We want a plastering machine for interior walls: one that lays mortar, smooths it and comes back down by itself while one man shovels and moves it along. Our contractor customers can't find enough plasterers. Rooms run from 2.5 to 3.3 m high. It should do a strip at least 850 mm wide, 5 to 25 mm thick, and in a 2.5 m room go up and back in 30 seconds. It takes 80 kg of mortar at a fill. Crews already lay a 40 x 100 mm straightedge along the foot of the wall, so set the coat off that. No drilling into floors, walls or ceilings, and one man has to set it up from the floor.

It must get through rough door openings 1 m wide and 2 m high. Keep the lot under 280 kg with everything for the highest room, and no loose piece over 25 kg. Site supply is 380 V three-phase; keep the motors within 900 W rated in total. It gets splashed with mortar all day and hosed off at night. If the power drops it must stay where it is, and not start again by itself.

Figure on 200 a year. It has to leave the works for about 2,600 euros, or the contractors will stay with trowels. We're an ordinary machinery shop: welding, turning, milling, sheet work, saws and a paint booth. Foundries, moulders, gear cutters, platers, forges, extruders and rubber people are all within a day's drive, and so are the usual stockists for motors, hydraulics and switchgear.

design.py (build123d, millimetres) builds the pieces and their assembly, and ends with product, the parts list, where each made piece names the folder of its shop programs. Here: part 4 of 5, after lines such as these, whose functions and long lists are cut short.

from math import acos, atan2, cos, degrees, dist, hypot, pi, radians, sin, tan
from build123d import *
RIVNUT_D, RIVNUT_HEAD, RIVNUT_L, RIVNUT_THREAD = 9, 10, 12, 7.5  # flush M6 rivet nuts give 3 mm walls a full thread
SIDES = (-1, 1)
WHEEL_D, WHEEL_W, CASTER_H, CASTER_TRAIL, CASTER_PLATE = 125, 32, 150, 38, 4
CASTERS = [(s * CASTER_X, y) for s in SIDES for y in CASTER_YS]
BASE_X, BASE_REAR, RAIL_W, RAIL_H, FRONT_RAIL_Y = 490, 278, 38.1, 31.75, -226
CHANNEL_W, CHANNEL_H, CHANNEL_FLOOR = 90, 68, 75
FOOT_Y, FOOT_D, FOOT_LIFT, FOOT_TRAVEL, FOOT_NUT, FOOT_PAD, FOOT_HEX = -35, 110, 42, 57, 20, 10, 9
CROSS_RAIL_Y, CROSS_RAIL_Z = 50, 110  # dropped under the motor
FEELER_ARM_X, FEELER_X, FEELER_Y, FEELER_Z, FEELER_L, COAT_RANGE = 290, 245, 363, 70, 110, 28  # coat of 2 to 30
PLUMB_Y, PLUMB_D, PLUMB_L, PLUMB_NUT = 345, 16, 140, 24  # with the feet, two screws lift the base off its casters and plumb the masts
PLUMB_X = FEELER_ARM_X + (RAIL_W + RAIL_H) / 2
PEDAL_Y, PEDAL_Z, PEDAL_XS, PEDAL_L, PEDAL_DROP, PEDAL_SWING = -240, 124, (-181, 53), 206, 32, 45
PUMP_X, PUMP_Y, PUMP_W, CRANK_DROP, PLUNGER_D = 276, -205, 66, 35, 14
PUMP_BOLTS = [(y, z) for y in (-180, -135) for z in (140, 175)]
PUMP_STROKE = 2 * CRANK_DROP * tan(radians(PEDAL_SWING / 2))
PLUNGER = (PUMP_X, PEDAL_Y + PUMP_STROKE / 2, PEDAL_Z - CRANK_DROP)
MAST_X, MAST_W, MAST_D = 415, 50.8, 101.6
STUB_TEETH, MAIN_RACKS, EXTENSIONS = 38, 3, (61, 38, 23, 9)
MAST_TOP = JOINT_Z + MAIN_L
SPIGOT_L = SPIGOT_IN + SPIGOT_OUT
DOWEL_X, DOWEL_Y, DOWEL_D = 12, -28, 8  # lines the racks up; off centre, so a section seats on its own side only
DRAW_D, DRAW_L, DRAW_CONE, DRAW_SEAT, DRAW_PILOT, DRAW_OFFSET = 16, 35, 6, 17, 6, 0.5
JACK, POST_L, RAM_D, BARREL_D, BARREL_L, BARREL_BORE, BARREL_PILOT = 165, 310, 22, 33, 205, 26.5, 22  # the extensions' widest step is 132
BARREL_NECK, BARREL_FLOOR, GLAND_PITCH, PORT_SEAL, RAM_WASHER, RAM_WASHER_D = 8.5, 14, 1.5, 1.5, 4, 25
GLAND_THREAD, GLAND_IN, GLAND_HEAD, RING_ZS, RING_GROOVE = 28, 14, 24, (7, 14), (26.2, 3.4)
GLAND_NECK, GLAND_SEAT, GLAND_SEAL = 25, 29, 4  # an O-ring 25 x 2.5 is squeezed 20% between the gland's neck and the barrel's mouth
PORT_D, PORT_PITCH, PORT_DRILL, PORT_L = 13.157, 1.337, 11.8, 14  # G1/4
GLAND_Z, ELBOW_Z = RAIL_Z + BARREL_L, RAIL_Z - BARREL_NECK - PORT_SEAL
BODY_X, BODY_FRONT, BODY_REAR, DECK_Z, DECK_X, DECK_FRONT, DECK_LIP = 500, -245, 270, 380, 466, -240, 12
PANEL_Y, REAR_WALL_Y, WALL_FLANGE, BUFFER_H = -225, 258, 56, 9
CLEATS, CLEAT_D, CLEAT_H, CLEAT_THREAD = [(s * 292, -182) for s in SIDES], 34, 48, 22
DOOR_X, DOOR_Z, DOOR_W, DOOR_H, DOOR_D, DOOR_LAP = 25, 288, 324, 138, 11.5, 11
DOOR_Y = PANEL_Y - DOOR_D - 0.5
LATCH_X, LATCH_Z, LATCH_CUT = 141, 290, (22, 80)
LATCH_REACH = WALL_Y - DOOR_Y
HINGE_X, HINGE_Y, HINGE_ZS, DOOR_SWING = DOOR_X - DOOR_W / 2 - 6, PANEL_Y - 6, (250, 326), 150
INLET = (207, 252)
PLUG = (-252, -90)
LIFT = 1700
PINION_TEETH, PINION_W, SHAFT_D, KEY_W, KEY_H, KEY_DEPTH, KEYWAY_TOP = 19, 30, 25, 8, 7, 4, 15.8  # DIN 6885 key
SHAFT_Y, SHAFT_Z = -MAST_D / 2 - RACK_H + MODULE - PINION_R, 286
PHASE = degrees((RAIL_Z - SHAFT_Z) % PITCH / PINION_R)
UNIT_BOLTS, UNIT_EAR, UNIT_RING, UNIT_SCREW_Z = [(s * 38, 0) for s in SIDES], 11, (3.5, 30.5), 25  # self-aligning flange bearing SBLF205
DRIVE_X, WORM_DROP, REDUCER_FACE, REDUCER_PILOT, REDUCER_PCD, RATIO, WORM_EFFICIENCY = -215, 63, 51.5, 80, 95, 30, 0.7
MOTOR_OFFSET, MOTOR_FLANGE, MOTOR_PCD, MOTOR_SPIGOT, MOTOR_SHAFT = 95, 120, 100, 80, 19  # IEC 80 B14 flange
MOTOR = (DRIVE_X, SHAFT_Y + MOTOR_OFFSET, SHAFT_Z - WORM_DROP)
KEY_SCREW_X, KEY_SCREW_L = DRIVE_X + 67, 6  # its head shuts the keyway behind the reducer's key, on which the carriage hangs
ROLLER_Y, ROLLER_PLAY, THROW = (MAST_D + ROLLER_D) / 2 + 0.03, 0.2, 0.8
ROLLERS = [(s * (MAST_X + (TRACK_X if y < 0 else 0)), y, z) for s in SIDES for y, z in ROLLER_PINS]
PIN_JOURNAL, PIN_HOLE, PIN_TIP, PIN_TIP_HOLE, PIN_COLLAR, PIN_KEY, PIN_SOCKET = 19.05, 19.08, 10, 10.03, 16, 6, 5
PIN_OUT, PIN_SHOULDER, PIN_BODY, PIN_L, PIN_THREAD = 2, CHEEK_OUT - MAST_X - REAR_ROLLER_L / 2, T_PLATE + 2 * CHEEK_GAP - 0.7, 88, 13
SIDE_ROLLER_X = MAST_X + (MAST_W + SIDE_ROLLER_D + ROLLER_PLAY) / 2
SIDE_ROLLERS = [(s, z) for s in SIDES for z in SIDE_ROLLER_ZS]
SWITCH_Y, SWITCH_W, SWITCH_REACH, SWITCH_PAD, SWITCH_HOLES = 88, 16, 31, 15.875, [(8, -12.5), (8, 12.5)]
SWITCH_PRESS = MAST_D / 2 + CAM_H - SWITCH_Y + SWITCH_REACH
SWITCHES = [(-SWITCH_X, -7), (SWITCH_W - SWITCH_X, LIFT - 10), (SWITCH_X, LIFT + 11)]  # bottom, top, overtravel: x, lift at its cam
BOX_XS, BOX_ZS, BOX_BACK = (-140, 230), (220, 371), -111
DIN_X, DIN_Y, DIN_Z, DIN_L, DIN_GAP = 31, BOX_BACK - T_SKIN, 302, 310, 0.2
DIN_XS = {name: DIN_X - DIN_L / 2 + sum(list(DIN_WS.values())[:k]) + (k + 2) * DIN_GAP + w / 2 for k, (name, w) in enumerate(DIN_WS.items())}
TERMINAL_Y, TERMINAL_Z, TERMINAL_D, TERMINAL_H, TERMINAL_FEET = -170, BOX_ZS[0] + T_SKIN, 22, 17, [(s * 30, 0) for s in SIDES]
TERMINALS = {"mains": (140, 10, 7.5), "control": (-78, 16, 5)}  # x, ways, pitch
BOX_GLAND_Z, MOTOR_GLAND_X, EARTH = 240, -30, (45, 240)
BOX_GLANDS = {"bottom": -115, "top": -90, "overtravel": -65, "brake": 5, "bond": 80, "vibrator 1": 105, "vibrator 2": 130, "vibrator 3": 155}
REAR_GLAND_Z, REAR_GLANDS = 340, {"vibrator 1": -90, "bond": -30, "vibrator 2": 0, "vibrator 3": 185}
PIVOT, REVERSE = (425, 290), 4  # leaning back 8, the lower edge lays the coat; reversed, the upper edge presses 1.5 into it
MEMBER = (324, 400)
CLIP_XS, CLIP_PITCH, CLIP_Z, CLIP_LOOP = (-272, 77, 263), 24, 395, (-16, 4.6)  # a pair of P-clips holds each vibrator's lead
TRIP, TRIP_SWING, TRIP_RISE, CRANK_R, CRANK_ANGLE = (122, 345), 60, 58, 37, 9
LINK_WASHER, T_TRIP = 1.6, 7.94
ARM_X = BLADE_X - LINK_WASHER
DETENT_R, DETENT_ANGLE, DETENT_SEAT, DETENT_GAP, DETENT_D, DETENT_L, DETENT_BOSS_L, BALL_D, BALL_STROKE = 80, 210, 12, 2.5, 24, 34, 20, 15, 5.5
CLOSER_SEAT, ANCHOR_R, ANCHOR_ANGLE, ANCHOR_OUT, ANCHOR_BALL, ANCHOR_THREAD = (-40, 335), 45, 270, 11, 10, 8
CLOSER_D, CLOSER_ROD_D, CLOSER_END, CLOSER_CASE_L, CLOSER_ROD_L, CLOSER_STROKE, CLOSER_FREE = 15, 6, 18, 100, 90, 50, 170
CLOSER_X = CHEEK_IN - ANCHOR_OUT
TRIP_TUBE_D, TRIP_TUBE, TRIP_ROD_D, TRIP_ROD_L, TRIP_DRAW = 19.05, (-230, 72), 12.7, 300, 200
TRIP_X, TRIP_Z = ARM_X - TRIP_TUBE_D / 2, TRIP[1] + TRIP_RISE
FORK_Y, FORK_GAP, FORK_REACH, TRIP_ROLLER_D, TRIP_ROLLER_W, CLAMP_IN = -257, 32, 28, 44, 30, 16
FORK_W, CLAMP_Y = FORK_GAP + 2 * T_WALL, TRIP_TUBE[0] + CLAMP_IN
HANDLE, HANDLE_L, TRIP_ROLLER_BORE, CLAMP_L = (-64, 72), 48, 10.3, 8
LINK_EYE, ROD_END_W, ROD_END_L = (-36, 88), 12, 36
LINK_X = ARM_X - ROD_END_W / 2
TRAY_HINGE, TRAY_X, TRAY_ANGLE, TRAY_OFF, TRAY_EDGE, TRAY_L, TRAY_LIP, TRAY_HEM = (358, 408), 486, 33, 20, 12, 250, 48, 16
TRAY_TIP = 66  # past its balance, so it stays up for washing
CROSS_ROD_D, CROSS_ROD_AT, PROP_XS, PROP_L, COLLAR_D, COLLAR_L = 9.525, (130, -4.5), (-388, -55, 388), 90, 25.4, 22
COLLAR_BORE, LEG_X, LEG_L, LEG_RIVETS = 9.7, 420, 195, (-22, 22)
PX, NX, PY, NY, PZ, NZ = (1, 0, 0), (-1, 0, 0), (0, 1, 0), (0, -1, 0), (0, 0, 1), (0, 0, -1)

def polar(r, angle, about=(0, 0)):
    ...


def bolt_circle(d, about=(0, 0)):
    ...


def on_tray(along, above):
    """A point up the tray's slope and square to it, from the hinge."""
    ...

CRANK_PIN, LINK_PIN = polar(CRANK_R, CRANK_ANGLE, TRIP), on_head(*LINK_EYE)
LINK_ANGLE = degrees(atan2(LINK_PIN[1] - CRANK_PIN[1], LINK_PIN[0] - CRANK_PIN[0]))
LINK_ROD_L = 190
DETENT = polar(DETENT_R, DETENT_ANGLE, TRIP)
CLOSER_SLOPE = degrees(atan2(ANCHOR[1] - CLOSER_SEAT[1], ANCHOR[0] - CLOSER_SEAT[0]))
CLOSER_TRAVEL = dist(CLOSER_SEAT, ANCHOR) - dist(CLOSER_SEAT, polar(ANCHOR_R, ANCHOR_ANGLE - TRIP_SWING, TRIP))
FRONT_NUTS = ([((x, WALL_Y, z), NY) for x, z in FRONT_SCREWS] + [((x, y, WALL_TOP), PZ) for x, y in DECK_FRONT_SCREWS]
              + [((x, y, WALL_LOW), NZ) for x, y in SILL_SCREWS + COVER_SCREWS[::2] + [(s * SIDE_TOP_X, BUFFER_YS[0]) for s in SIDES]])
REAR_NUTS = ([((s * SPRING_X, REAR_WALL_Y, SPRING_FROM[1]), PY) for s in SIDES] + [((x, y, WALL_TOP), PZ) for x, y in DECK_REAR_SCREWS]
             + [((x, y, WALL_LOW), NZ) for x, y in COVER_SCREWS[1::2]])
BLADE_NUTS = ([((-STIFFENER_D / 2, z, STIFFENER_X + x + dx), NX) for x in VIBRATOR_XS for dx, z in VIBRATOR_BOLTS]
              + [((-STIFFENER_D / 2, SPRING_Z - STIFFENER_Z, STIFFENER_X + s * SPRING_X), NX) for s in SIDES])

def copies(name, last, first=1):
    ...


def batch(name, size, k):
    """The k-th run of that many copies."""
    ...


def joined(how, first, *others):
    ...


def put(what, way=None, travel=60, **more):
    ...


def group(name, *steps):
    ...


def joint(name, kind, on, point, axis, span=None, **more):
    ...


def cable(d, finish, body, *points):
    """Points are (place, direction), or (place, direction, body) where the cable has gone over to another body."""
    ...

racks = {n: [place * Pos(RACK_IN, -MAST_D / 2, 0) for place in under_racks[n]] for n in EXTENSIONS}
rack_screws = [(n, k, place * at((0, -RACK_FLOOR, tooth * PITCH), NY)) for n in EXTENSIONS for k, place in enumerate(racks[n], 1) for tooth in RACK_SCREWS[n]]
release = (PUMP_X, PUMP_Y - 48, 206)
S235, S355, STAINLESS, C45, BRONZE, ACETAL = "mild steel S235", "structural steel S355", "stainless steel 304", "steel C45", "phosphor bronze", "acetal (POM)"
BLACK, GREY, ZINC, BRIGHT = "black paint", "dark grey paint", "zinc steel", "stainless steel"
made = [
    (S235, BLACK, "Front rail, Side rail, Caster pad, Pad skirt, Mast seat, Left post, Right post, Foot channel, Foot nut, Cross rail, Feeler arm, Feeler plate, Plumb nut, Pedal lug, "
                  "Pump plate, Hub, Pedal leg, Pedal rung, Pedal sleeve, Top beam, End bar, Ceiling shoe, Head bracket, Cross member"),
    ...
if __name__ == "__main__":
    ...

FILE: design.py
    # Plain nuts, eye bolts and the screws that stay in are set with medium thread lock.
    standard = {
        "ISO7380 M4x6": "DIN rail screw", "ISO7380 M4x8": "Tongue screw", "ISO7380 M6x8": "Side screw", "ISO7380 M6x12": "Front screw, Pan screw, Deck screw, Clip screw",
        "ISO7380 M6x16": "Wing screw, Apron screw", "ISO7380 M6x45": "Fork screw", "ISO7380 M8x16": "Ram screw", "ISO7380 M8x20": "Crank screw",
        "ISO7380 M8x25": "Link screw", f"ISO4026 M6x{CLAMP_L}": "Set screw", f"ISO2338 {DOWEL_D}x20": "Mast dowel",
        "ISO4762 M5x25": "Short switch screw", "ISO4762 M5x40": "Long switch screw", "ISO4762 M6x16": "Vibrator screw", "ISO10642 M4x12": "Strip screw", "ISO4026 M6x6": "Bearing screw",
        "ISO4762 M8x20": "Housing screw", "ISO4762 M8x35": "Side roller screw", "ISO4017 M6x20": "Motor bolt", "ISO4017 M8x12": "Caster bolt", "ISO4017 M8x20": "Pump bolt, Reducer bolt",
        "ISO4017 M10x20": "Shaft bolt", "ISO4017 M10x30": "Torque bolt", "ISO4017 M12x20": "Head bolt", "ISO4032 M6": "Earth nut, Tube nut, Tray nut",
        "ISO4032 M8": "Link nut, Strut nut, Leg nut", "ISO4032 M10": "Pivot nut, Roller nut, Torque nut", "ISO4035 M8": "Link lock nut", "ISO4035 M12": "Feeler nut",
        "ISO7040 M6": "Fork nut, End plate nut, Apron nut", "ISO7089 M8": "Link washer",
        "RIVET 4x5": "Leg rivet", "CLINCH M4": "Clinch nut", "STUD M6x16": "Earth stud", "ORING 22x2.5": "Ram seal", f"ORING {GLAND_NECK}x2.5": "Gland seal",
        f"ROD M8x{LINK_ROD_L}": "Link rod", f"ROD M8x{PROP_L}": "Tray strut", "BEARING 6001": "Roller bearing inner, Roller bearing outer",
    }

    def bought(name, finish, material, grams, *threads):
        return {"bought": name, "finish": finish, "material": material, "grams": grams, **({"threads": threads} if threads else {})}

    def male(d, pitch, z0, z1):
        return {"male": True, "d": d, "pitch": pitch, "from": [0, 0, z0], "to": [0, 0, z1]}

    def female(d, pitch, start, end):
        return {"male": False, "d": d, "pitch": pitch, "from": start, "to": end}

    CASTER = "swivel caster 125 x 32, polyurethane, 150 kg"
    PUMP = "hydraulic hand pump 4.5 cm3, with 0.3 l tank, check valve, 80 bar relief valve and release valve"
    REDUCER = "worm reducer NMRV063, 30:1, 160 N m, 80 B14 input, 25 mm hollow shaft"
    BRAKE_MOTOR = "brake motor 80-4 B14, 380 V 0.75 kW 1400 rpm, spring-applied brake 7.5 N m with hand release, IP55"
    FLANGE_UNIT = "self-aligning flange bearing unit SBLF205, sealed"
    ROD_END, BALL_PLUNGER = "rod end SI8, sealed", "ball spring plunger M24 x 34, ball 15, 127 to 237 N"
    GAS_SPRING = f"gas spring 250 N, 6/15, stroke {CLOSER_STROKE}, {CLOSER_FREE} mm free, extension damped to 0.1 m/s in any position, with clipped sockets and M6 ball studs"
    SWITCH = "sealed roller plunger limit switch, changeover, 24 V 4 A, IP67"
    HINGE, LATCH = "weld-on cabinet hinge 36, opening 150 degrees", "snap-in flush cam latch 92 x 28, with key lock"
    panel_thread = male(22, 1.5, 0, -38)
    units = {
        "Caster plate": bought(CASTER, ZINC, "steel", 330), "Caster fork": bought(CASTER, ZINC, "steel", 420),
        "Caster wheel": bought(CASTER, "#d2302c plastic", "polyurethane", 400),
        "Levelling foot": bought("swivel levelling foot M20 x 90, pad 110, hexagon 24, with locking patch", BLACK, "steel", 900, male(20, 2.5, FOOT_PAD + FOOT_HEX, CASTER_H - FOOT_LIFT)),
        "Plumb screw": bought("star knob screw 63, M16 x 140, with locking patch", ZINC, "steel", 280, male(PLUMB_D, 2, 0, -PLUMB_L)),
        "Draw screw": bought("ISO 4027 cone-point set screw M16 x 35", ZINC, "steel", 38, male(DRAW_D, 2, 0, DRAW_CONE - DRAW_L)),
        "Side rail cap": bought("tube plug 32 x 32", "black plastic", "LDPE", 5), "Cheek plug": bought("snap-in blanking plug 65, for 6 plate", "black plastic", "LDPE", 10),
        "Eccentric bush": bought("eccentric guide roller bush 8 x 12, hexagon 14", BRIGHT, "stainless steel", 14),
        "Shaft bearing outer": bought(FLANGE_UNIT, GREY, "cast iron", 290),
        "Shaft bearing inner": bought(FLANGE_UNIT, "steel", "steel", 85, *[female(6, 1, (*polar(16.9, a), UNIT_SCREW_Z), (*polar(SHAFT_D / 2, a), UNIT_SCREW_Z)) for a in (0, 90)]),
        "Torque arm": bought("torque arm 150 for NMRV063, with rubber bush", "#3f6ea5 paint", "steel", 500),
        "Cable clip": bought("P-clip for 6 mm cable, M6", "black plastic", "PA6", 1),
        "Legend plate": bought("blank legend plate for 22 mm devices", "black plastic", "PA6", 1),
        "Feeler screw": bought("star knob screw 50, M12 x 110", ZINC, "steel", 140, male(12, 1.75, 0, -FEELER_L)),
        "Rail cap": bought("tube plug 38 x 32", "black plastic", "LDPE", 6), "Bar cap": bought("tube plug 51 x 38", "black plastic", "LDPE", 9),
        "Shoe cap": bought("tube plug 76 x 38", "black plastic", "LDPE", 13), "Tube plug": bought("round tube plug 19", "black plastic", "LDPE", 1.5),
        "Clevis pin": bought("ISO 8752 spring pin 8 x 18", "blackened steel", "spring steel", 4),
        "Hub pin": bought("ISO 8752 spring pin 6 x 30", "blackened steel", "spring steel", 4),
        "Pump body": bought(PUMP, BLACK, "steel", 3200, *[female(8, 1.25, (-PUMP_W / 2, y - PUMP_Y, z), (14 - PUMP_W / 2, y - PUMP_Y, z)) for y, z in PUMP_BOLTS]),
        "Pump plunger": bought(PUMP, "chrome", "steel", 120), "Release lever": bought(PUMP, GREY, "steel", 80),
        "Hose elbow": bought("hydraulic swivel elbow G1/4", ZINC, "steel", 80, male(PORT_D, PORT_PITCH, 0, 12)),
        "Port washer": bought("DIN 7603 sealing washer 13 x 18 x 1.5", "copper", "copper", 1.5),
        "Hose tie": bought("cable tie 7.6 x 200", "black plastic", "PA6", 2), "Plate grommet": bought("rubber grommet 20, for 6 plate", "black rubber", "rubber", 2.5),
        "Door gasket": bought("self-adhesive EPDM sponge strip 7 x 15", "black rubber", "foam", 14),
        "Shaft washer": bought("DIN 9021 washer 10.5 x 30 x 2.5", ZINC, "steel", 12),
        "Tongue washer": bought("DIN 9021 washer 4.3 x 12 x 1", BRIGHT, "stainless steel", 0.8),
        "Roller shim": bought("DIN 988 shim washer 12 x 18 x 2", "steel", "steel", 2),
        "Pinion key": bought("DIN 6885 key 8 x 7 x 28", "steel", "steel", 11), "Reducer key": bought("DIN 6885 key 8 x 7 x 80", "steel", "steel", 34),
        "Keyway screw": bought(f"ISO 4762 socket cap screw M4 x {KEY_SCREW_L}, with locking patch", "blackened steel", "steel", 1.5, male(4, 0.7, 0, -KEY_SCREW_L)),
        **{name: {**bought("blind rivet nut M6, small countersunk head, knurled", BRIGHT, STAINLESS, 4, female(6, 1, (0, 0, RIVNUT_THREAD - RIVNUT_L), (0, 0, -RIVNUT_L))), "set": True}
           for name in ("Rack nut", "Wall nut", "Blade nut", "Member nut")},
        "Bottom buffer": bought("rubber buffer 20 x 9, M6 stud, white", "white rubber", "rubber", 9, male(6, 1, 0, -12)),
        "Reducer case": bought(REDUCER, "#3f6ea5 paint", "aluminium", 3600, *[female(8, 1.25, (-REDUCER_FACE, y, z), (16 - REDUCER_FACE, y, z)) for y, z in bolt_circle(REDUCER_PCD)]),
        "Reducer wheel": bought(REDUCER, "bronze", "bronze", 1800), "Reducer worm": bought(REDUCER, "steel", "steel", 800),
        "Motor case": bought(BRAKE_MOTOR, GREY, "aluminium", 10200, *[female(6, 1, (x, 0, z), (x, 14, z)) for x, z in bolt_circle(MOTOR_PCD)]),
        "Motor rotor": bought(BRAKE_MOTOR, "steel", "steel", 3300),
        "Limit switch": bought(SWITCH, "#2f78b8 paint", "zinc", 150), "Switch plunger": bought(SWITCH, BRIGHT, "stainless steel", 15),
        "DIN rail": bought("DIN rail 35 x 7.5, 310 long", ZINC, "steel", 103),
        "Breaker": bought("earth-leakage circuit breaker 3P+N, 400 V C6 30 mA, DIN clip", "white plastic", "PA6", 450),
        "Contactor": bought("contactor 9 A 400 V, coil 24 V, four poles, with holding and interlock contacts, DIN clip", "grey plastic", "PA6", 340),
        "Thermal relay": bought("motor overload relay 1.6 to 2.5 A, electronic, with jam trip and hand reset, DIN clip", "dark grey plastic", "PA6", 170),
        "Phase relay": bought("phase sequence and phase loss relay 400 V, DIN clip", "white plastic", "PC", 75),
        "Cycle relay": bought("relay module, coil 24 V, contact 250 V 6 A, DIN clip", "#2f78b8 plastic", "PA6", 33),
        "Rail stop": bought("end stop 6 mm, DIN clip", "grey plastic", "PA6", 6),
        "Control supply": bought("power supply 220 V to 24 V 24 W, fused, DIN clip", "grey plastic", "PC", 120),
        "Reversing timer": bought("on-delay timer relay 24 V, 0.1 to 10 s, DIN clip", "white plastic", "PC", 70),
        "Vibrator relay": bought("relay module, coil 24 V, contact 250 V 6 A, DIN clip", "#2f78b8 plastic", "PA6", 33),
        "Terminal block": bought("terminal block 500 V, 10 ways of four spring clamps 2.5 mm2, snap-in feet", "grey plastic", "PA6", 55),
        "Control terminals": bought("terminal block, 16 ways of four spring clamps 1.5 mm2, snap-in feet", "#2f78b8 plastic", "PA6", 55),
        "Door earth stud": bought("ISO 13918 weld stud M6 x 10", BRIGHT, STAINLESS, 2, male(6, 1, 0, 10)),
        "Cleat stud": bought("ISO 13918 weld stud M8 x 20", "steel", "steel", 7, male(8, 1.25, 0, -20)), "Earth lug": bought("ring terminal M6", "tin", "copper", 0.7),
        "Small gland": bought("cable gland M12 x 1.5, 3 to 6.5 mm, IP68", "white plastic", "PA6", 4, male(12, 1.5, 0, -9)),
        "Small gland nut": bought("gland lock nut M12 x 1.5", "white plastic", "PA6", 1, female(12, 1.5, (0, 0, 0), (0, 0, 5))),
        "Cable gland": bought("cable gland M20 x 1.5", "white plastic", "PA6", 12, male(20, 1.5, 0, -12)),
        "Gland nut": bought("gland lock nut M20 x 1.5", "white plastic", "PA6", 3, female(20, 1.5, (0, 0, 0), (0, 0, 6))),
        "Plug": bought("site plug 3P+N+E, 380 V 16 A", "#0f6b52 plastic", "PA6", 220),
        "Power lamp": bought("pilot lamp 22 mm, LED 24 V 0.5 W, red", "#c8202a plastic", "PC", 20, panel_thread),
        "Vibration button": bought("latching push button switch 22 mm, 24 V, amber", "#d2a93a plastic", "PC", 40, panel_thread),
        "Down button": bought("push button switch 22 mm, three contacts, 24 V, black", "black plastic", "PC", 40, panel_thread),
        "Up button": bought("push button switch 22 mm, two contacts, 24 V, green", "#0e7a4e plastic", "PC", 40, panel_thread),
        "Stop button": bought("emergency stop switch 22 mm, normally closed, 24 V", "#ee2a30 plastic", "PC", 55, panel_thread),
        "Button nut": bought("ring nut M22 x 1.5 for panel devices", "black plastic", "PA6", 2, female(22, 1.5, (0, 0, 0), (0, 0, 7))),
        "Detent body": bought(BALL_PLUNGER, BRIGHT, "stainless steel", 75, male(DETENT_D, 3, 0, -DETENT_L)), "Detent ball": bought(BALL_PLUNGER, "chrome", "steel", 14),
        "Gas spring case": bought(GAS_SPRING, BLACK, "steel", 60), "Gas spring rod": bought(GAS_SPRING, "chrome", "steel", 30),
        "Ball stud": bought(GAS_SPRING, ZINC, "steel", 9, male(6, 1, 0, -ANCHOR_THREAD)),
        "Detent nut": bought("ISO 4035 thin lock nut M24", ZINC, "steel", 62, female(DETENT_D, 3, (0, 0, 0), (0, 0, 12))),
        "Fork sleeve": bought("spacer sleeve 6.2 x 10 x 32", BRIGHT, "stainless steel", 12), "Apron sleeve": bought("spacer sleeve 6.4 x 10 x 2.5", BRIGHT, "stainless steel", 0.9),
        "Apron washer": bought("DIN 9021 washer 6.4 x 18 x 1.6", BRIGHT, "stainless steel", 2.8),
        "Reset handle": bought("lever handle 48, M8 stud", "black plastic", "zinc", 45, male(8, 1.25, 0, -T_TRIP)),
        "Rod end": bought(ROD_END, ZINC, "steel", 34, female(8, 1.25, (ROD_END_L, 0, 0), (ROD_END_L - 16, 0, 0))), "Rod end ball": bought(ROD_END, "steel", "steel", 10),
        "Isolator": bought("rubber-metal bush 16 x 32 x 16", "black rubber", "rubber NR", 28),
        "Pivot screw": bought("ISO 7379 shoulder screw 12 x 20, M10", BRIGHT, "stainless steel", 42, male(10, 1.5, 0, -16)),
        "Tray screw": bought("ISO 7379 shoulder screw 8 x 8, M6", BRIGHT, "stainless steel", 10, male(6, 1, 0, -11)),
        "Eye bolt": bought("spring anchor eye bolt M6 x 12", BRIGHT, "stainless steel", 9, male(6, 1, 0, -12)),
        "Hinge pin half": bought(HINGE, BRIGHT, STAINLESS, 16), "Hinge door half": bought(HINGE, BRIGHT, STAINLESS, 7),
        "Latch case": bought(LATCH, "chrome", "PA6", 35),
        "Latch cam": bought(LATCH, "chrome", "zinc", 24, female(4, 0.7, (0, 0, -LATCH_REACH - 2.8), (0, 0, 7.2 - LATCH_REACH))),
        "Tray leg": bought("levelling foot M8 x 180, pad 34", ZINC, "steel", 85, male(8, 1.25, 10, LEG_L)),
        "Vibrator": bought("sealed vibration motor 220 V 30 W 3000 rpm, IP65", "#e8442a paint", "aluminium", 1400),
    }
    pieces = {name: {"folder": name.lower().replace(" ", "_"), "material": material, "finish": finish} for material, finish, names in made for name in names.split(", ")}
    pieces |= {name: {"bought": size, **({"finish": BRIGHT} if size.startswith("ISO7380") else {})} for size, names in standard.items() for name in names.split(", ")} | units
    # Friction keeps the racks to pitch: their screws are high-tensile, coated with zinc flake and tightened to 11 N m
    pieces["Rack screw"] = {"bought": "ISO7380 M6x16 10.9", "finish": ZINC}
    pieces["Prop collar"]["threads"] = [female(8, 1.25, (0, 0, -COLLAR_D / 2), (0, 0, -COLLAR_BORE / 2))]
    pieces["Ram gland"]["threads"] = [male(GLAND_THREAD, GLAND_PITCH, -GLAND_SEAL, -GLAND_IN)]
    pieces["Roller pin"]["threads"] = [{**male(PIN_TIP, 1.5, 0, 0), "from": (THROW, 0, PIN_L - PIN_THREAD), "to": (THROW, 0, PIN_L)}]
    pieces["Ram barrel"]["threads"] = [female(GLAND_THREAD, GLAND_PITCH, (0, 0, BARREL_L - GLAND_SEAL), (0, 0, BARREL_L - GLAND_IN - 2)),
                                       female(PORT_D, PORT_PITCH, (0, 0, -BARREL_NECK), (0, 0, PORT_L - BARREL_NECK))]

    def every(*entries):
        """Copies by name: "Door" for the only one, ("Pinion", 2) for the first two."""
        return [c for e in entries for c in (copies(e, 1) if isinstance(e, str) else copies(*e))]

    def of_racks(name, teeth, *which):
        return [f"{name}-{k}" for k, (n, copy, _) in enumerate(rack_screws, 1) if n == teeth and copy in which]

    PAIR = [(1, -1), (2, 1)]
    spare_sets = [(n, j, len(racks[n]) - 2 + j, 2 * k + 2 + j) for k, n in enumerate(EXTENSIONS) for j in (1, 2)]  # teeth, and the copies of tube, rack and section
    guide_rollers = [copy for k, _ in PAIR for name in ("Front roller", "Rear roller") for copy in batch(name, 2, k)]
    posts, guards = every("Left post", "Right post"), every("Pinion guard", "Right pinion guard")
    switchgear = every("Breaker", "Phase relay", ("Contactor", 3), "Thermal relay", "Control supply", "Reversing timer", "Cycle relay", "Vibrator relay", ("Rail stop", 2))
    terminal_strips = every("Terminal block", "Control terminals")
    controls = every("Power lamp", "Vibration button", "Down button", "Up button", "Stop button")

    bodies = {
        "base": ["Front rail-1"],
        "masts": every(("Mast stub", 2), ("Main mast", 2), ("Rack 61", 6), ("Rack 38", 2), ("Spigot", 2), ("Rest bar", 2),
                       ("Mast plate", 4), ("Mast plate", 22, 21), ("Ram plate", 2), ("Mast dowel", 2), ("Mast socket", 2), ("Draw screw", 2),
                       ("Switch cam", 3), ("Stop block", 2),
                       ("Ram rod", 2), ("Ram washer", 2), ("Ram screw", 4)) + [c for name in ("Rack screw", "Rack nut") for c in of_racks(name, 61, *range(1, 7)) + of_racks(name, 38, 1, 2)],
        "top frame": every("Top beam", ("End bar", 2), ("Spigot", 12, 11), ("Bar cap", 4), "Ceiling shoe", "Shoe cap"),
        "carriage": every("Front wall", "Rear wall", ("Inner cheek", 2), ("Outer cheek", 2), "Drive plate", "Motor hood", "Electrical box", ("Frame lug", 8), ("Panel post", 2),
                          ("Stop pin", 2), ("Side block", 4), ("Switch pad", 2), ("Bottom buffer", 4), ("Roller bearing inner", 20), ("Roller shim", 12),
                          ("Roller pin", 8), ("Roller sleeve", 4), ("Roller collar", 4), ("Bearing spacer", 4), ("Roller nut", 8), ("Eccentric bush", 4), ("Side roller screw", 4),
                          ("Shaft bearing outer", 2), ("Housing screw", 4), ("Cheek plug", 2), "Reducer case", "Torque arm", "Torque bolt", "Torque nut",
                          "Motor case", ("Motor bolt", 4), ("Reducer bolt", 4), ("Limit switch", 3), ("Long switch screw", 2), ("Short switch screw", 2), "DIN rail",
                          ("Clinch nut", 2), ("DIN rail screw", 2), "Earth stud", "Earth lug", "Earth nut", ("Small gland", 12), ("Small gland nut", 12), ("Cable gland", 2),
                          ("Gland nut", 2), "Plug", "Deck", ("Wiper", 2), ("Deck screw", 10), ("Cord cleat", 2), ("Cleat stud", 2), "Front panel", ("Front screw", 5), "Left panel",
                          "Right panel", ("Side screw", 6), "Belly pan", "Pan end", ("Pan screw", 8), ("Hinge pin half", 2), ("Trip bush", 2), ("Head boss", 4), ("Head bolt", 4),
                          ("Wall nut", len(FRONT_NUTS + REAR_NUTS)), ("Detent boss", 2), ("Detent body", 2), ("Detent nut", 2), ("Plate grommet", 3), ("Pivot nut", 2),
                          ("Head bracket", 2), "Cross member", ("Member nut", 6), ("Cable clip", 6), ("Clip screw", 6), ("Pivot screw", 2), ("Eye bolt", 2), ("Head spring", 2),
                          ("Ball stud", 2, 2)) + guards + switchgear + terminal_strips,
        "cross shaft": every("Cross shaft", ("Pinion", 2), ("Pinion key", 2), "Reducer key", "Keyway screw", ("Inner spacer", 2), ("Shaft bearing inner", 2), ("Bearing screw", 4), ("Shaft washer", 2),
                             ("Shaft bolt", 2), "Reducer wheel"),
        "rotor": every("Motor rotor", "Reducer worm"),
        "head": every("Blade", "Blade stiffener", ("Stiffener cap", 2), ("End plate", 2), ("Pivot bush", 2), "Blade wing", ("Wing screw", 2), ("End plate nut", 2), ("Pivot boss", 2), ("Isolator", 2),
                      ("Blade nut", len(BLADE_NUTS)), ("Link washer", 2), ("Link screw", 2), ("Link lock nut", 2),
                      ("Vibrator", 3), ("Vibrator screw", 12), ("Eye bolt", 4, 3)) + ["Rod end ball-2", "Rod end ball-4"],
        "trip": every("Trip shaft", ("Trip arm", 2), ("Trip tube", 2), ("Tube nut", 2), ("Tube plug", 2), ("Trip hub", 3), ("Hub pin", 6, 4), "Reset handle",
                      "Spring crank", "Ball stud", ("Crank screw", 2)) + ["Rod end ball-1", "Rod end ball-3"],
        "gas spring": ["Gas spring case-1"],
        "gas spring rod": ["Gas spring rod-1"],
        "tray": every("Tray", ("Tray rib", 2), ("Tray screw", 2), "Cross rod", ("Prop collar", 3), ("Tray strut", 3), ("Strut nut", 3), ("Leg plate", 2), ("Leg rivet", 4),
                      ("Tray leg", 2), ("Leg nut", 4), ("Tray nut", 2), "Tray bar", "Apron", ("Apron sleeve", 5), ("Apron washer", 5), ("Apron screw", 5), ("Apron nut", 5)),
        "door": every("Door", "Door gasket", ("Hinge door half", 2), "Latch case", ("Button nut", 5), ("Legend plate", 5), "Door earth stud",
                      ("Earth lug", 2, 2), ("Earth nut", 2, 2)) + controls,
        "latch": every("Latch cam", "Latch tongue", "Tongue washer", "Tongue screw"),
        "pedal": every("Pedal shaft", ("Hub", 3), ("Hub pin", 3), ("Pedal leg", 2), ("Pedal rung", 2), "Pedal sleeve", "Pump crank"),
        "plunger": every("Pump plunger", "Clevis pin"),
        "release": ["Release lever-1"],
    }
    joints = [
        joint("jack", "slide", "base", (-MAST_X, 0, GLAND_Z), PZ, [0, JACK], moves="masts", holds_by="load"),
        joint("lift", "slide", "masts", (-MAST_X, 0, SHAFT_Z), PZ, [0, LIFT], moves="carriage"),
        joint("top frame", "slide", "masts", (-MAST_X, 0, MAST_TOP), PZ, [0, SPIGOT_L], comes_out=True),
        joint("cross shaft", "hinge", "carriage", (0, SHAFT_Y, SHAFT_Z), NX),
        joint("rotor", "hinge", "carriage", MOTOR, PY),
        joint("trip", "hinge", "carriage", (0, *TRIP), NX, [0, TRIP_SWING], holds_by=["Gas spring case-1", "Gas spring rod-1"]),
        joint("tilt", "hinge", "carriage", (0, *PIVOT), PX, moves="head"),
        joint("gas spring", "hinge", "carriage", (CLOSER_X, *CLOSER_SEAT), PX),
        joint("gas spring rod", "slide", "gas spring", (CLOSER_X, *polar(CLOSER_CASE_L, CLOSER_SLOPE, CLOSER_SEAT)), (0, *polar(-1, CLOSER_SLOPE)), [0, CLOSER_TRAVEL]),
        joint("tray", "hinge", "carriage", (0, *TRAY_HINGE), NX, [0, TRAY_TIP], holds_by="hand"),
        joint("door", "hinge", "carriage", (HINGE_X, HINGE_Y, DOOR_Z), NZ, [0, DOOR_SWING], after={"latch": 90}),
        joint("latch", "hinge", "door", (LATCH_X, DOOR_Y, LATCH_Z), PY, [0, 90], holds_by=["Latch case-1", "Latch cam-1"]),
        joint("pedal", "hinge", "base", (0, PEDAL_Y, PEDAL_Z), NX, [0, PEDAL_SWING], holds_by="hand"),
        joint("plunger", "slide", "base", PLUNGER, NY, [0, PUMP_STROKE]),
        joint("release", "hinge", "base", release, NX, [0, 40], holds_by="hand"),
    ]
    for k, (x, y) in enumerate(CASTERS, 1):
        bodies |= {f"swivel {k}": [f"Caster fork-{k}"], f"wheel {k}": [f"Caster wheel-{k}"]}
        joints += [joint(f"swivel {k}", "hinge", "base", (x, y, CASTER_H - 15), PZ), joint(f"wheel {k}", "hinge", f"swivel {k}", (x, y - CASTER_TRAIL, WHEEL_D / 2), PX)]
    for k, centre in enumerate(ROLLERS, 1):
        bodies[f"guide roller {k}"] = [guide_rollers[k - 1], *batch("Roller bearing outer", 2, k)]
        joints.append(joint(f"guide roller {k}", "hinge", "carriage", centre, PX))
    for k, (s, z) in enumerate(SIDE_ROLLERS, 1):
        bodies[f"side roller {k}"] = [f"Side roller-{k}", f"Roller bearing outer-{16 + k}"]
        joints.append(joint(f"side roller {k}", "hinge", "carriage", (s * SIDE_ROLLER_X, 0, z), PY))
    for k, (x, lift) in enumerate(SWITCHES, 1):
        pressed = SWITCH_PRESS * (lift < 0)
        bodies[f"switch {k}"] = [f"Switch plunger-{k}"]
        joints.append(joint(f"switch {k}", "slide", "carriage", (x, SWITCH_Y, SHAFT_Z), PY, [-pressed, 5 - pressed]))
    for k, s in PAIR:
        bodies |= {f"foot {k}": [f"Levelling foot-{k}"], f"plumb {k}": [f"Plumb screw-{k}"], f"feeler {k}": [f"Feeler screw-{k}"],
                   f"set screw {k}": [f"Set screw-{k}"], f"detent {k}": [f"Detent ball-{k}"],
                   f"link {k}": [f"Link rod-{k}", *batch("Rod end", 2, k), *batch("Link nut", 2, k)],
                   f"rod {k}": [f"Trip rod-{k}", f"Roller fork-{k}", f"Fork sleeve-{k}", f"Fork screw-{k}", f"Fork nut-{k}"], f"trip roller {k}": [f"Trip roller-{k}"]}
        joints += [
            joint(f"foot {k}", "screw", "base", (s * MAST_X, FOOT_Y, CASTER_H - CHANNEL_H), NZ, [0, 360 * FOOT_TRAVEL / 2.5], pitch=2.5),
            joint(f"plumb {k}", "screw", "base", (s * PLUMB_X, PLUMB_Y, CROSS_RAIL_Z), NZ, [0, 360 * FOOT_TRAVEL / 2], pitch=2),
            joint(f"feeler {k}", "screw", "base", (s * FEELER_X, FEELER_Y, FEELER_Z), PY, [0, 360 * COAT_RANGE / 1.75], pitch=1.75),  # its lock nut is slackened first
            joint(f"link {k}", "hinge", "trip", (s * LINK_X, *CRANK_PIN), PX),
            joint(f"detent {k}", "slide", "carriage", (s * ARM_X, *DETENT), (-s, 0, 0), [0, BALL_STROKE]),
            joint(f"set screw {k}", "screw", "trip", (s * TRIP_X, CLAMP_Y, TRIP_Z), NZ, [0, 180], pitch=1),
            joint(f"rod {k}", "slide", "trip", (s * TRIP_X, TRIP_TUBE[0], TRIP_Z), NY, [0, TRIP_DRAW], comes_out=True, after={f"set screw {k}": 180},
                  holds_by=[f"Set screw-{k}", f"Trip rod-{k}"]),
            joint(f"trip roller {k}", "hinge", f"rod {k}", (s * TRIP_X, FORK_Y - FORK_REACH, TRIP_Z), PX),
        ]

    # Welds are MIG on mild steel and TIG on stainless.
    joins = [
        *joined("weld", "Front rail-1", *copies("Side rail", 4), *copies("Pedal lug", 2), "Pump plate-1", "Caster pad-1", "Caster pad-3"),
        *joined("weld", "Cross rail-1", *copies("Foot channel", 2), *copies("Feeler arm", 2)),
        *joined("press", "Front rail-1", *copies("Rail cap", 2)),
        *joined("weld", "Pedal rung-1", "Pedal sleeve-1"), *joined("weld", "Hub-3", "Pump crank-1"), ["Clevis pin-1", "Pump plunger-1", "press"],
        *[[f"Hub pin-{k}", hub_copy, "press"] for k, hub_copy in enumerate(every(("Hub", 3), ("Trip hub", 3)), 1)],
        *joined("press", "Pedal shaft-1", *copies("Hub pin", 3)), *joined("press", "Trip shaft-1", *copies("Hub pin", 6, 4)),
        *joined("weld", "Spring crank-1", "Trip hub-3"), ["Motor hood-1", "Rear wall-1", "weld"], ["Pan end-1", "Belly pan-1", "weld"],
        *joined("stake", "Cross member-1", *copies("Member nut", 6)),
        *joined("tie", "Cross rail-1", *copies("Hose tie", 3)), *joined("weld", "Front wall-1", *copies("Cleat stud", 2)),
        *joined("stake", "Front wall-1", *copies("Wall nut", len(FRONT_NUTS))), *joined("stake", "Blade stiffener-1", *copies("Blade nut", len(BLADE_NUTS))),
        *joined("stake", "Rear wall-1", *copies("Wall nut", len(FRONT_NUTS + REAR_NUTS), len(FRONT_NUTS) + 1)),
        ["Switch cam-1", "Mast stub-1", "weld"], ["Ceiling shoe-1", "End bar-2", "weld"], ["Shoe cap-1", "Ceiling shoe-1", "press"],
        *[[plate, wall, "weld"] for wall in ("Front wall-1", "Rear wall-1") for plate in every(("Inner cheek", 2), ("Outer cheek", 2), "Drive plate")],
        ["Electrical box-1", "Front wall-1", "weld"],  # its corners are welded shut too
        ["Door gasket-1", "Door-1", "glue"], *joined("weld", "Tray bar-1", "Tray-1", *copies("Tray rib", 2)),
        *joined("press", "Electrical box-1", *copies("Clinch nut", 2), "Earth stud-1"),
        *joined("snap", "Electrical box-1", *terminal_strips),
        *joined("snap", "DIN rail-1", *switchgear),
        *joined("press", "Cross shaft-1", "Reducer key-1", *copies("Pinion key", 2)),
        *[[ring, copy, "press"] for k, copy in enumerate(guide_rollers, 1) for ring in batch("Roller bearing outer", 2, k)],
        *joined("glue", "Deck-1", *copies("Wiper", 2)), ["Plug-1", "Deck-1", "rests"],
        *joined("weld", "Front panel-1", *copies("Hinge pin half", 2)), *joined("weld", "Door-1", *copies("Hinge door half", 2), "Door earth stud-1"), ["Latch case-1", "Door-1", "snap"],
        *joined("weld", "Blade-1", "Blade stiffener-1", *copies("End plate", 2)), *joined("weld", "Blade stiffener-1", *copies("Stiffener cap", 2)),
    ]
    for n, j, rack_no, section in spare_sets:
        plates = batch("Mast plate", 2, section)
        joins += [*joined("weld", f"Extension {n}-{j}", *plates, f"Mast socket-{section}"), *joined("weld", plates[0], f"Spigot-{section}", f"Mast dowel-{section}"),
                  *joined("stake", f"Extension {n}-{j}", *of_racks("Rack nut", n, rack_no))]
    for k in range(1, 5):
        joins += [[f"Pad skirt-{k}", f"Caster pad-{k}", "weld"], [f"Side rail cap-{k}", f"Side rail-{k}", "press"], [f"Roller bearing outer-{16 + k}", f"Side roller-{k}", "press"]]
    for k, s in PAIR:
        joins += [
            *joined("weld", f"Side rail-{2 * k - 1}", *batch("Caster pad", 2, k)),
            *joined("weld", f"Mast seat-{k}", *batch("Side rail", 2, k), posts[k - 1], f"Foot channel-{k}"),
            [f"Foot nut-{k}", f"Foot channel-{k}", "weld"], *joined("weld", f"Feeler arm-{k}", f"Feeler plate-{k}", f"Plumb nut-{k}"),
            *joined("weld", f"Pedal leg-{k}", f"Hub-{k}", *copies("Pedal rung", 2)),
            *joined("weld", f"Mast stub-{k}", f"Ram plate-{k}", f"Mast plate-{20 + k}", f"Rest bar-{k}"), *joined("weld", f"Mast plate-{20 + k}", f"Spigot-{k}", f"Mast dowel-{k}"),
            *joined("weld", f"Main mast-{k}", *batch("Mast plate", 2, k), f"Mast socket-{k}", f"Switch cam-{k + 1}", f"Stop block-{k}"),
            *joined("stake", f"Mast stub-{k}", *of_racks("Rack nut", 38, k)), *joined("stake", f"Main mast-{k}", *of_racks("Rack nut", 61, 3 * k - 2, 3 * k - 1, 3 * k)),
            [f"Ram barrel-{k}", f"Mast seat-{k}", "press"], [f"Cheek plug-{k}", f"Outer cheek-{k}", "snap"],
            *joined("weld", f"End bar-{k}", "Top beam-1", f"Spigot-{k + 10}"), *joined("press", f"End bar-{k}", *batch("Bar cap", 2, k)),
            [f"Frame lug-{4 * k - 3}", f"Inner cheek-{k}", "weld"],
            *joined("weld", f"Outer cheek-{k}", *batch("Frame lug", 4, k)[1:], *batch("Side block", 2, k), f"Panel post-{k}", f"Stop pin-{k}", f"Switch pad-{k}",
                    *batch("Head boss", 2, k), f"Detent boss-{k}"),
            [f"Trip bush-{k}", f"Outer cheek-{k}", "press"], [f"Pivot boss-{k}", f"End plate-{k}", "weld"], *joined("press", f"Isolator-{k}", f"Pivot boss-{k}", f"Pivot bush-{k}"),
            *joined("weld", f"Trip arm-{k}", f"Trip hub-{k}", f"Trip tube-{k}"), [f"Roller fork-{k}", f"Trip rod-{k}", "weld"],
            [f"Tube nut-{k}", f"Trip tube-{k}", "weld"], [f"Tube plug-{k}", f"Trip tube-{k}", "press"], *joined("weld", guards[k - 1], f"Inner cheek-{k}", f"Outer cheek-{k}"),
            [f"Head bracket-{k}", "Cross member-1", "weld"], *joined("weld", f"Tray rib-{k}", "Tray-1", "Cross rod-1"),
        ]

    def each_side(steps):
        """The steps for the left side, then for the right: steps(copy number, outward, inward)."""
        return [step for k, s in PAIR for step in steps(k, (s, 0, 0), (-s, 0, 0))]

    def bearing(k, way):
        return put([f"Roller bearing inner-{k}", f"Roller bearing outer-{k}"], way, 25)

    def roller(k):
        (x, y, z), shim, number = ROLLERS[k - 1], f"Roller shim-{k}", guide_rollers[k - 1][-1]
        way, out, inward = PZ if z > SHAFT_Z else NZ, *((PX, NX) if x > 0 else (NX, PX))
        within, beside = (shim, [f"Roller sleeve-{number}", f"Roller collar-{number}"]) if y < 0 else (f"Bearing spacer-{number}", shim)
        return [group(f"roller {k}", put(guide_rollers[k - 1]), bearing(2 * k - 1, NX), put(within, PX), bearing(2 * k, PX)), put(f"@roller {k}", way, 70),
                put(beside, way), put(f"Roller pin-{k}", out, 130), put(f"Roller nut-{k}", inward, 20)]

    def spigot_end(k, plate):
        return [group(f"spigot {k}", put(plate), put([f"Spigot-{k}", f"Mast dowel-{k}"], NZ)), put(f"@spigot {k}", PZ)]

    def racked(teeth, *which):
        return [put(of_racks("Rack nut", teeth, *which), NY), *[put(f"Rack {teeth}-{k}", NY) for k in which], put(of_racks("Rack screw", teeth, *which), NY)]

    base_steps = [
        put("Front rail-1"), put(copies("Side rail", 4), PY), put(copies("Caster pad", 4), NZ), put(copies("Pad skirt", 4), NZ),
        put(every(("Pedal lug", 2), "Pump plate"), NZ),
        *each_side(lambda k, out, inward: [
            group(f"seat {k}", put(f"Foot channel-{k}"), put(f"Foot nut-{k}", NZ), put(f"Mast seat-{k}", PZ), put(posts[k - 1], PZ)), put(f"@seat {k}", NZ, 350)]),
        put("Cross rail-1", NZ), put(copies("Feeler arm", 2), PY), put(copies("Plumb nut", 2), PZ), put(copies("Feeler plate", 2), PY),
        put("Rail cap-1", NX), put("Rail cap-2", PX), put(copies("Side rail cap", 4), PY),
        *[put(what, way) for k, way in enumerate((NY, PY, NY, PY), 1) for what in (f"Wear strip-{k}", batch("Strip screw", 3, k))],
        *each_side(lambda k, out, inward: [
            group(f"ram {k}", put(f"Ram gland-{k}"), put(f"Ram seal-{2 * k - 1}", PZ), put(f"Ram seal-{2 * k}", PZ), put(f"Gland seal-{k}", NZ), put(f"Ram rod-{k}", PZ, 240),
                  put(f"Ram washer-{k}", NZ), put(f"Ram screw-{2 * k - 1}", NZ), put(f"Ram barrel-{k}", NZ, 220)),
            put(f"@ram {k}", PZ, 350), *[put(f"{name}-{k}", path=[[0, 0, -14], [0, 140, 0], [0, 0, -80]]) for name in ("Port washer", "Hose elbow")],
            put(f"Levelling foot-{k}", NZ, 100)]),
        put(copies("Hose tie", 3), in_place="tied"),
        put(every("Pump body", "Pump plunger", "Release lever"), path=[[0, 0, 62], [0, 40, 0], [0, 0, 80]]), put(copies("Pump bolt", 4), NX, 30),
        group("pedal", put("Pedal rung-1"), put("Pedal sleeve-1", PX, 200), put("Pedal leg-1", NX), put("Pedal rung-2", PX), put("Pedal leg-2", PX),
              put(copies("Hub", 2), (0, *polar(1, PEDAL_DROP)))),
        group("crank", put("Pump crank-1"), put("Hub-3", NX)),
        put("@pedal", NZ), put("@crank", path=[[0, -1, 0], [0, -45, -30], [0, -40, 0]]), put("Pedal shaft-1", NX, 800), put("Clevis pin-1", PX, 30),
        put(copies("Hub pin", 3), (0, *polar(1, PEDAL_DROP - 90))),
        *[put([f"Caster plate-{k}", f"Caster fork-{k}", f"Caster wheel-{k}"], NZ) for k in range(1, 5)], put(copies("Caster bolt", 16), NZ, 20),
        put(copies("Feeler nut", 2), NY), put(copies("Feeler screw", 2), NY, 90), put(copies("Plumb screw", 2), PZ, 100),
        *each_side(lambda k, out, inward: [
            group(f"stub {k}", put(f"Mast stub-{k}"), put(f"Ram plate-{k}", PZ), *spigot_end(k, f"Mast plate-{20 + k}"),
                  put([f"Rest bar-{k}", "Switch cam-1"][:3 - k], PY), *racked(38, k)),
            put(f"@stub {k}", PZ, 420), put(f"Ram screw-{2 * k}", PZ)]),
    ]
    carriage_steps = [
        put("Front wall-1"), group("box", put("Electrical box-1"), put(every(("Clinch nut", 2), "Earth stud"), PY)), put("@box", PY), put("Drive plate-1", PY),
        *each_side(lambda k, out, inward: [
            put(f"Inner cheek-{k}", PY), put(f"Frame lug-{4 * k - 3}", PZ),
            group(f"cheek {k}", put(f"Outer cheek-{k}"), put([*batch("Frame lug", 4, k)[1:], *batch("Side block", 2, k), f"Panel post-{k}", f"Stop pin-{k}"], out),
                  put([*batch("Head boss", 2, k), f"Detent boss-{k}"], out), put(f"Switch pad-{k}", inward)), put(f"@cheek {k}", PY), put(guards[k - 1], PZ, 190)]),
        put("Rear wall-1", PY), put("Motor hood-1", PY), put(copies("Cleat stud", 2), PZ),
        *[put([f"Wall nut-{k}" for k, (_, face) in enumerate(FRONT_NUTS + REAR_NUTS, 1) if face == way], way) for way in (NY, PY, PZ, NZ)],
        put(copies("Plate grommet", 2), PX, 30), put("Plate grommet-3", NX, 30), *[step for k in (1, 2, 5, 6) for step in roller(k)],
        group("gearmotor", put(every("Reducer case", "Reducer wheel", "Reducer worm")), put(every("Motor case", "Motor rotor"), PY),
              *[put([f"Motor bolt-{k}" for k in pair], path=[[0, -22, 0], [40 * s, 0, 0]]) for pair, s in zip(((2, 3), (1, 4)), SIDES)],
              put("Torque arm-1", NX), put(copies("Reducer bolt", 4), NX, 25)),
        put("@gearmotor", path=[[5, 0, 0], [0, 0, -220]]), put("Torque nut-1", PZ), put("Torque bolt-1", NX, 35),
        *each_side(lambda k, out, inward: [
            put([f"Shaft bearing outer-{k}", f"Shaft bearing inner-{k}"], path=[[16 * inward[0], 0, 0], [0, 0, 150]]), put(batch("Housing screw", 2, k), inward, 25),
            put(f"Trip bush-{k}", out), put([f"Detent body-{k}", f"Detent ball-{k}"], out), put(f"Detent nut-{k}", out)]),
        put(["Limit switch-1", "Switch plunger-1"], path=[[20, 0, 0], [0, 60, 0], [0, 0, 120]]), put(["Limit switch-2", "Switch plunger-2"], path=[[0, 60, 0], [0, 0, 120]]),
        put(["Limit switch-3", "Switch plunger-3"], path=[[-20, 0, 0], [0, 60, 0], [0, 0, 120]]),
        put(copies("Long switch screw", 2), path=[[66, 0, 0], [0, 0, 130]]), put(copies("Short switch screw", 2), path=[[-66, 0, 0], [0, 0, 130]]),
        *[step for k in (3, 4, 7, 8) for step in roller(k)],
        *[step for k, (s, _) in enumerate(SIDE_ROLLERS, 1) for step in (
            group(f"side roller {k}", put(f"Side roller-{k}"), bearing(16 + k, PY)), put(f"Roller shim-{8 + k}", (s, 0, 0)),
            put(f"@side roller {k}", (s, 0, 0)), put(f"Eccentric bush-{k}", NY, 20), put(f"Side roller screw-{k}", NY, 40))],
        put(copies("Bottom buffer", 4), NZ), put(copies("Eye bolt", 2), PY),
        put("Cable gland-1", NY), put("Gland nut-1", path=[[0, 15, 0], [-60, 0, 30], [0, -60, 0]]),
        put(every(("Small gland", 12), ("Cable gland", 2, 2)), PY, 30), put(copies("Small gland nut", 12, 9), NY),
        put(every(("Small gland nut", 8), ("Gland nut", 2, 2)), path=[[0, -20, 0], [0, 0, 30], [0, -110, 0]]), put("Earth lug-1", NY, 130), put("Earth nut-1", NY, 130),
        put(terminal_strips, path=[[0, 0, 20], [0, -90, 0]]),
        put("DIN rail-1", NY, 130), put(copies("DIN rail screw", 2), NY, 130), *[put(device, NY, 130) for device in switchgear],
        group("door", put("Door-1"), *[put([f"Hinge pin half-{k}", f"Hinge door half-{k}"], NX) for k in (1, 2)],
              *[put(c, PY) for c in ("Door earth stud-1", "Earth lug-2", "Earth nut-2")],
              put("Front panel-1", PY), put("Door gasket-1", PY),  # the gasket is stuck in with the door open
              put(copies("Legend plate", 5), NY), put(controls, NY), put(copies("Button nut", 5), PY), put(every("Latch case", "Latch cam"), NY),
              *[put(c, PY) for c in every("Latch tongue", "Tongue washer", "Tongue screw")]),
        put("@door", NY), put(copies("Front screw", 2), NY), put(copies("Front screw", 5, 3), NZ),
        group("pan", put("Belly pan-1"), put("Pan end-1", NY)), put("@pan", NZ, 90), put(copies("Pan screw", 8), NZ),
    ]
    drive_steps = [
        put("Cross shaft-1", PX, 1000), put("Reducer key-1", path=[[99, 0, 0], [0, *polar(20, PHASE)], [0, 12, 0], [0, 0, 110]]),
        put("Keyway screw-1", path=[[0, *polar(30, PHASE)], [0, 0, 110]]),
        *[put(f"Bearing screw-{k}", way, 12) for k, way in enumerate((PY, PZ, NY, PZ), 1)],
        *each_side(lambda k, out, inward: [put(f"{name}-{k}", out, 110) for name in ("Inner spacer", "Pinion", "Pinion key", "Shaft washer", "Shaft bolt", "Cheek plug")]),
    ]
    head_steps = [
        group("head frame", put("Cross member-1"), put("Head bracket-1", NX), put("Head bracket-2", PX), *[put(copies(name, 6), NY) for name in ("Member nut", "Cable clip", "Clip screw")]),
        put("@head frame", path=[[0, 0, 27], [0, 260, 0]]),
        *each_side(lambda k, out, inward: [put(batch("Head bolt", 2, k), out)]),
        group("head", put("Blade stiffener-1"), put("Stiffener cap-1", NX), put("Stiffener cap-2", PX), put("Blade-1", PY, 130), put("End plate-1", NX), put("End plate-2", PX),
              *each_side(lambda k, out, inward: [put(f"Pivot boss-{k}", out), put(f"Isolator-{k}", out), put(f"Pivot bush-{k}", inward, 20)]),
              put("Blade wing-1", PX), put(copies("Wing screw", 2), PX, 100), put(copies("End plate nut", 2), path=[[-12, 0, 0], [0, -100, 0]]),
              *[put(what, (0, *polar(1, 180 - REVERSE)), 110) for what in (copies("Blade nut", len(BLADE_NUTS)), every(("Vibrator", 3), ("Eye bolt", 4, 3)), copies("Vibrator screw", 12))]),
        put("@head", PY, 120), *each_side(lambda k, out, inward: [put(f"Pivot screw-{k}", out), put(f"Pivot nut-{k}", path=[[14 * inward[0], 0, 0], [0, -30, -60]])]),
        put(copies("Head spring", 2), NZ),
        *each_side(lambda k, out, inward: [
            group(f"link {k}", put(f"Link rod-{k}"), *[put([f"{name}-{2 * k - 1 + end}" for name in names], (0, *polar(1, LINK_ANGLE + 180 - 180 * end)))
                                                       for end in (0, 1) for names in (["Link nut"], ["Rod end", "Rod end ball"])]),
            put(f"@link {k}", path=[[0, -20, 0], [0, 0, 100]])]),
        # The studs are screwed into crank and cheek first, and the gas spring is clipped on them
        group("spring crank", put("Spring crank-1"), put("Trip hub-3", NX), put(every(("Ball stud", 2), "Gas spring case", "Gas spring rod"), PX)),
        put("@spring crank", path=[[-50, 0, 0], [0, 0, 130]]),
        put("Trip shaft-1", PX, 1010), put("Hub pin-6", PZ),
        *each_side(lambda k, out, inward: [
            group(f"arm {k}", put(f"Trip arm-{k}"), put([f"Trip hub-{k}", f"Trip tube-{k}"], inward), put(f"Tube nut-{k}", NZ), put(f"Set screw-{k}", NZ), put(f"Tube plug-{k}", PY, 20)),
            put(f"@arm {k}", out), put(f"Hub pin-{k + 3}", PZ),
            put(f"Link washer-{k}", NZ, 30), put(f"Link screw-{k}", path=[[36 * inward[0], 0, 0], [0, -36, 0], [0, 0, 80]]),
            put(f"Link lock nut-{k}", out), put(f"Crank screw-{k}", path=[[60 * inward[0], 0, 0], [0, 0, 60]])]),
        group("deck", put("Deck-1"), put(copies("Wiper", 2), NZ)),
        put("@deck", PZ, 220), put(every(("Deck screw", 10), ("Cord cleat", 2)), PZ),
        *each_side(lambda k, out, inward: [
            put(["Left panel-1", "Right panel-1"][k - 1], out), put(f"Side screw-{k + 4}", out), put(batch("Side screw", 2, k), PZ, 9),  # driven with the trip rods raised
            group(f"rod {k}", put(f"Trip rod-{k}"), put(f"Roller fork-{k}", NY), group(f"trip roller {k}", put(f"Trip roller-{k}"), put(f"Fork sleeve-{k}", out)),
                  put(f"@trip roller {k}", NY), put(f"Fork screw-{k}", out), put(f"Fork nut-{k}", inward)),
            put(f"@rod {k}", NY, 320)]),
        put("Reset handle-1", PX),
        group("tray", put("Cross rod-1"), put(copies("Prop collar", 3), PX, 900), put("Tray rib-1", NX), put("Tray rib-2", PX), put("Tray-1", PZ), put("Tray bar-1", (0, *on_tray(0, -1))),
              *[put(what, (0, *on_tray(0, 1))) for what in ("Apron-1", copies("Apron sleeve", 5), copies("Apron washer", 5), copies("Apron screw", 5))],
              put(copies("Apron nut", 5), (0, *on_tray(0, -1))),
              put(copies("Leg plate", 2), PZ), put(copies("Leg rivet", 4), PZ), put(copies("Tray strut", 3), NZ), put(copies("Strut nut", 3), NZ, 100),
              put(["Leg nut-1", "Leg nut-3"], NZ), put(copies("Tray leg", 2), NZ), put(["Leg nut-2", "Leg nut-4"], PZ)),
        put("@tray", PZ, 100), *each_side(lambda k, out, inward: [put(f"Tray screw-{k}", out), put(f"Tray nut-{k}", inward, 15)]),
    ]
    mast_steps = [
        *each_side(lambda k, out, inward: [
            group(f"mast {k}", put(f"Main mast-{k}"), *[put(plate, PZ) for plate in batch("Mast plate", 2, k)[::-1]], put(f"Mast socket-{k}", NZ),
                  put([f"Switch cam-{k + 1}", f"Stop block-{k}"], PY), *racked(61, 3 * k - 2, 3 * k - 1, 3 * k)), put(f"@mast {k}", PZ), put(f"Draw screw-{k}", PY, 40)]),
        group("top frame", put("Top beam-1"), put("End bar-1", NX), put("End bar-2", PX), put("Ceiling shoe-1", PX), put(copies("Spigot", 12, 11), NZ),
              put(["Bar cap-1", "Bar cap-3"], NY), put(["Bar cap-2", "Bar cap-4"], PY), put("Shoe cap-1", PX)),
        put("@top frame", PZ, 100), put("Plug-1", PZ),
    ]
    for n, j, rack_no, section in spare_sets:
        top, seat = batch("Mast plate", 2, section)
        mast_steps += [group(f"section {section}", put(f"Extension {n}-{j}"), put(f"Mast socket-{section}", NZ), put(seat, PZ), *spigot_end(section, top), *racked(n, rack_no),
                             put(f"Draw screw-{section}", PY)), put(f"@section {section}", PZ)]

    def wound(turns):
        """The cord's turns round the cleats, each as (radius, height above the deck)."""
        (left, y), (right, _) = CLEATS
        return [point for r, h in turns for point in (
            ((right + r, y, DECK_Z + h), PY), ((right, y + r, DECK_Z + h), NX), ((left, y + r, DECK_Z + h), NX),
            ((left - r, y, DECK_Z + h), NY), ((left, y - r, DECK_Z + h), PX), ((right, y - r, DECK_Z + h), PX))]

    def jumper(d, finish, a, b, deep, way):
        """A loop of wire from one device's terminals to another's, over the rail (way 1) or under it (-1). a, b: (name, offset, half height)."""
        (x0, z0), (x1, z1) = [(DIN_XS[name] + dx, DIN_Z + way * half) for name, dx, half in (a, b)]
        y, s = DIN_Y - deep, 1 if x1 > x0 else -1
        run = (x0 + 18 * s, x1 - 18 * s) if abs(x1 - x0) > 50 else ((x0 + x1) / 2,)
        return cable(d, finish, "carriage", ((x0, y, z0), (0, 0, way)), *[((x, y, DIN_Z + way * 58), (s, 0, 0)) for x in run], ((x1, y, z1), (0, 0, -way)))

    def terminal(strip, way, face=1, high=6):
        """A wire leaves that way of a terminal strip: toward the rail (face 1) or the door (-1)."""
        x, ways, pitch = TERMINALS[strip]
        return (x + pitch * (way - (ways + 1) / 2), TERMINAL_Y + face * TERMINAL_D / 2, TERMINAL_Z + high), (0, face, 0)

    def riser(d, finish, strip, way, name, dx, half, deep):
        """A wire from a terminal strip to the lower terminals of a device on the rail."""
        start, x, y = terminal(strip, way, high=12), DIN_XS[name] + dx, DIN_Y - deep
        s = 1 if x > start[0][0] else -1
        run = (start[0][0] + 20 * s, x - 16 * s) if abs(x - start[0][0]) > 50 else ()
        return cable(d, finish, "carriage", start, *[((u, y, DIN_Z - 53), (s, 0, 0)) for u in run], ((x, y, DIN_Z - half), PZ))

    def out_of_box(x):
        return [((x, y, BOX_GLAND_Z), PY) for y in (BOX_BACK - 14, BOX_BACK + 34)]

    def out_of_carriage(name):
        return [*out_of_box(BOX_GLANDS[name]), *[((REAR_GLANDS[name], y, REAR_GLAND_Z), PY) for y in (REAR_WALL_Y - 14, REAR_WALL_Y + 23)]]

    def to_door(k, e):
        """From the control terminals round the hinge, with slack for the door's swing."""
        return [terminal("control", 4.5 + 2 * k + e / 2, -1), *[((-128 + e, -208 + 2.2 * k, z), PZ) for z in (260, 335)],
                ((-112 + e, DOOR_Y + 16 + 2.2 * k, 335), NZ, "door"), ((-106, DOOR_Y + 20 + 2.2 * k, 275 + e), PX, "door")]

    # Supply rails
    #   380 V 3P+N+E, 6 A: plug, orange cord 5 x 1 mm2, gland, terminal block, earth-leakage breaker, line contactor.
    #   220 V, 0.2 A: L1 and N after the breaker, to the control supply.
    #   24 V, 1 A: control supply, for the lamp, the coils and the timer.
    # Terminals
    #   Terminal block, mains only: 1 and 2 earth, 3 and 4 the vibrators' live, 5 their neutral from the breaker, 7 to 10 the cord's N, L1, L2, L3.
    #   Control terminals, 24 V only: +24 V and 0 V twice each, and twelve ways for the door, the limit switches and the coils.
    # Loads and inputs
    #   Line contactor: feeds the lift and the vibrators. The Up or Down button pulls it in, and it holds itself through the stop button, the overload
    #     relay and the phase relay. When one of them opens, or the mains fail, all four motors stop, and stay off until Up or Down is pressed again.
    #   Phase relay: watches the supply straight after the breaker, ahead of the reversing pair.
    #   Lift motor, 2 A (10 A at start): line contactor, up or down contactor, overload relay, 4 x 1 mm2 motor cable. A jam trips the relay at 3 A.
    #   Brake: its rectifier hangs on the motor's terminals; a two-core cable takes its DC side through the reversing pair's fourth poles, so it closes in 60 ms.
    #   Vibrators, 3 x 30 W: line contactor, then the relay that the amber button calls, and a 3 x 0.75 mm2 cable each, through two glands and two clips.
    #   Up and down coils, cycle relay and timer take their 24 V through the line contactor's holding contact and the overtravel switch, which the held Down button bridges.
    #   Cycle relay: set by the up contactor, it holds itself until the down contactor pulls in.
    #   Top switch: drops the up contactor and, only while the cycle relay holds, starts the timer that calls the down contactor. Bottom switch: drops that.
    #   Lamp and buttons: a lead to each side of their contact blocks, with a core for each contact.
    #   Earth: a stud in the box, a strap to the door, and a bonding wire past the isolators to the head.
    ORANGE, RUBBER, BROWN, BLUE, RED, EARTH_WIRE = "#ff6a2b plastic", "black rubber", "brown plastic", "blue plastic", "red plastic", "#7fae2a plastic"
    lead_y, lead_z = MEMBER[0] - RAIL_W / 2 - CLIP_LOOP[1], CLIP_Z + CLIP_LOOP[0]
    cables = [
        cable(9, ORANGE, "carriage", ((TERMINALS["mains"][0] + 26, TERMINAL_Y, TERMINAL_Z + TERMINAL_H), (0.6, 0, 1)), ((INLET[0], -208, INLET[1]), NY),
              ((INLET[0], PANEL_Y - 29, INLET[1]), NY), ((240, -284, 285), (1, 0.1, 1.2)), ((312, -252, 376), (0.6, 0.6, 0.6)), ((330, -222, 388), (0.2, 1, 0)),
              *wound([(46, 5), (36, 5), (41, 13.5), (31, 13.5), (37, 22), (28, 24)])[:-2], ((-292, -212, 414), (1, 0, 0.3)), ((PLUG[0], -170, 430), (0, 1, 0.3)), ((PLUG[0], PLUG[1] - 37, DECK_Z + 58), PY)),
        riser(5, BROWN, "mains", 7.5, "breaker", 9, 41, 20), riser(3, BLUE, "mains", 5, "breaker", -9, 41, 24), riser(3, BROWN, "mains", 3, "vibration", 0, 42, 36),
        jumper(5, BROWN, ("breaker", 9, 41), ("line", 4, 38.5), 14, 1),
        jumper(3, BROWN, ("breaker", -9, 41), ("phase", 0, 42), 24, 1),
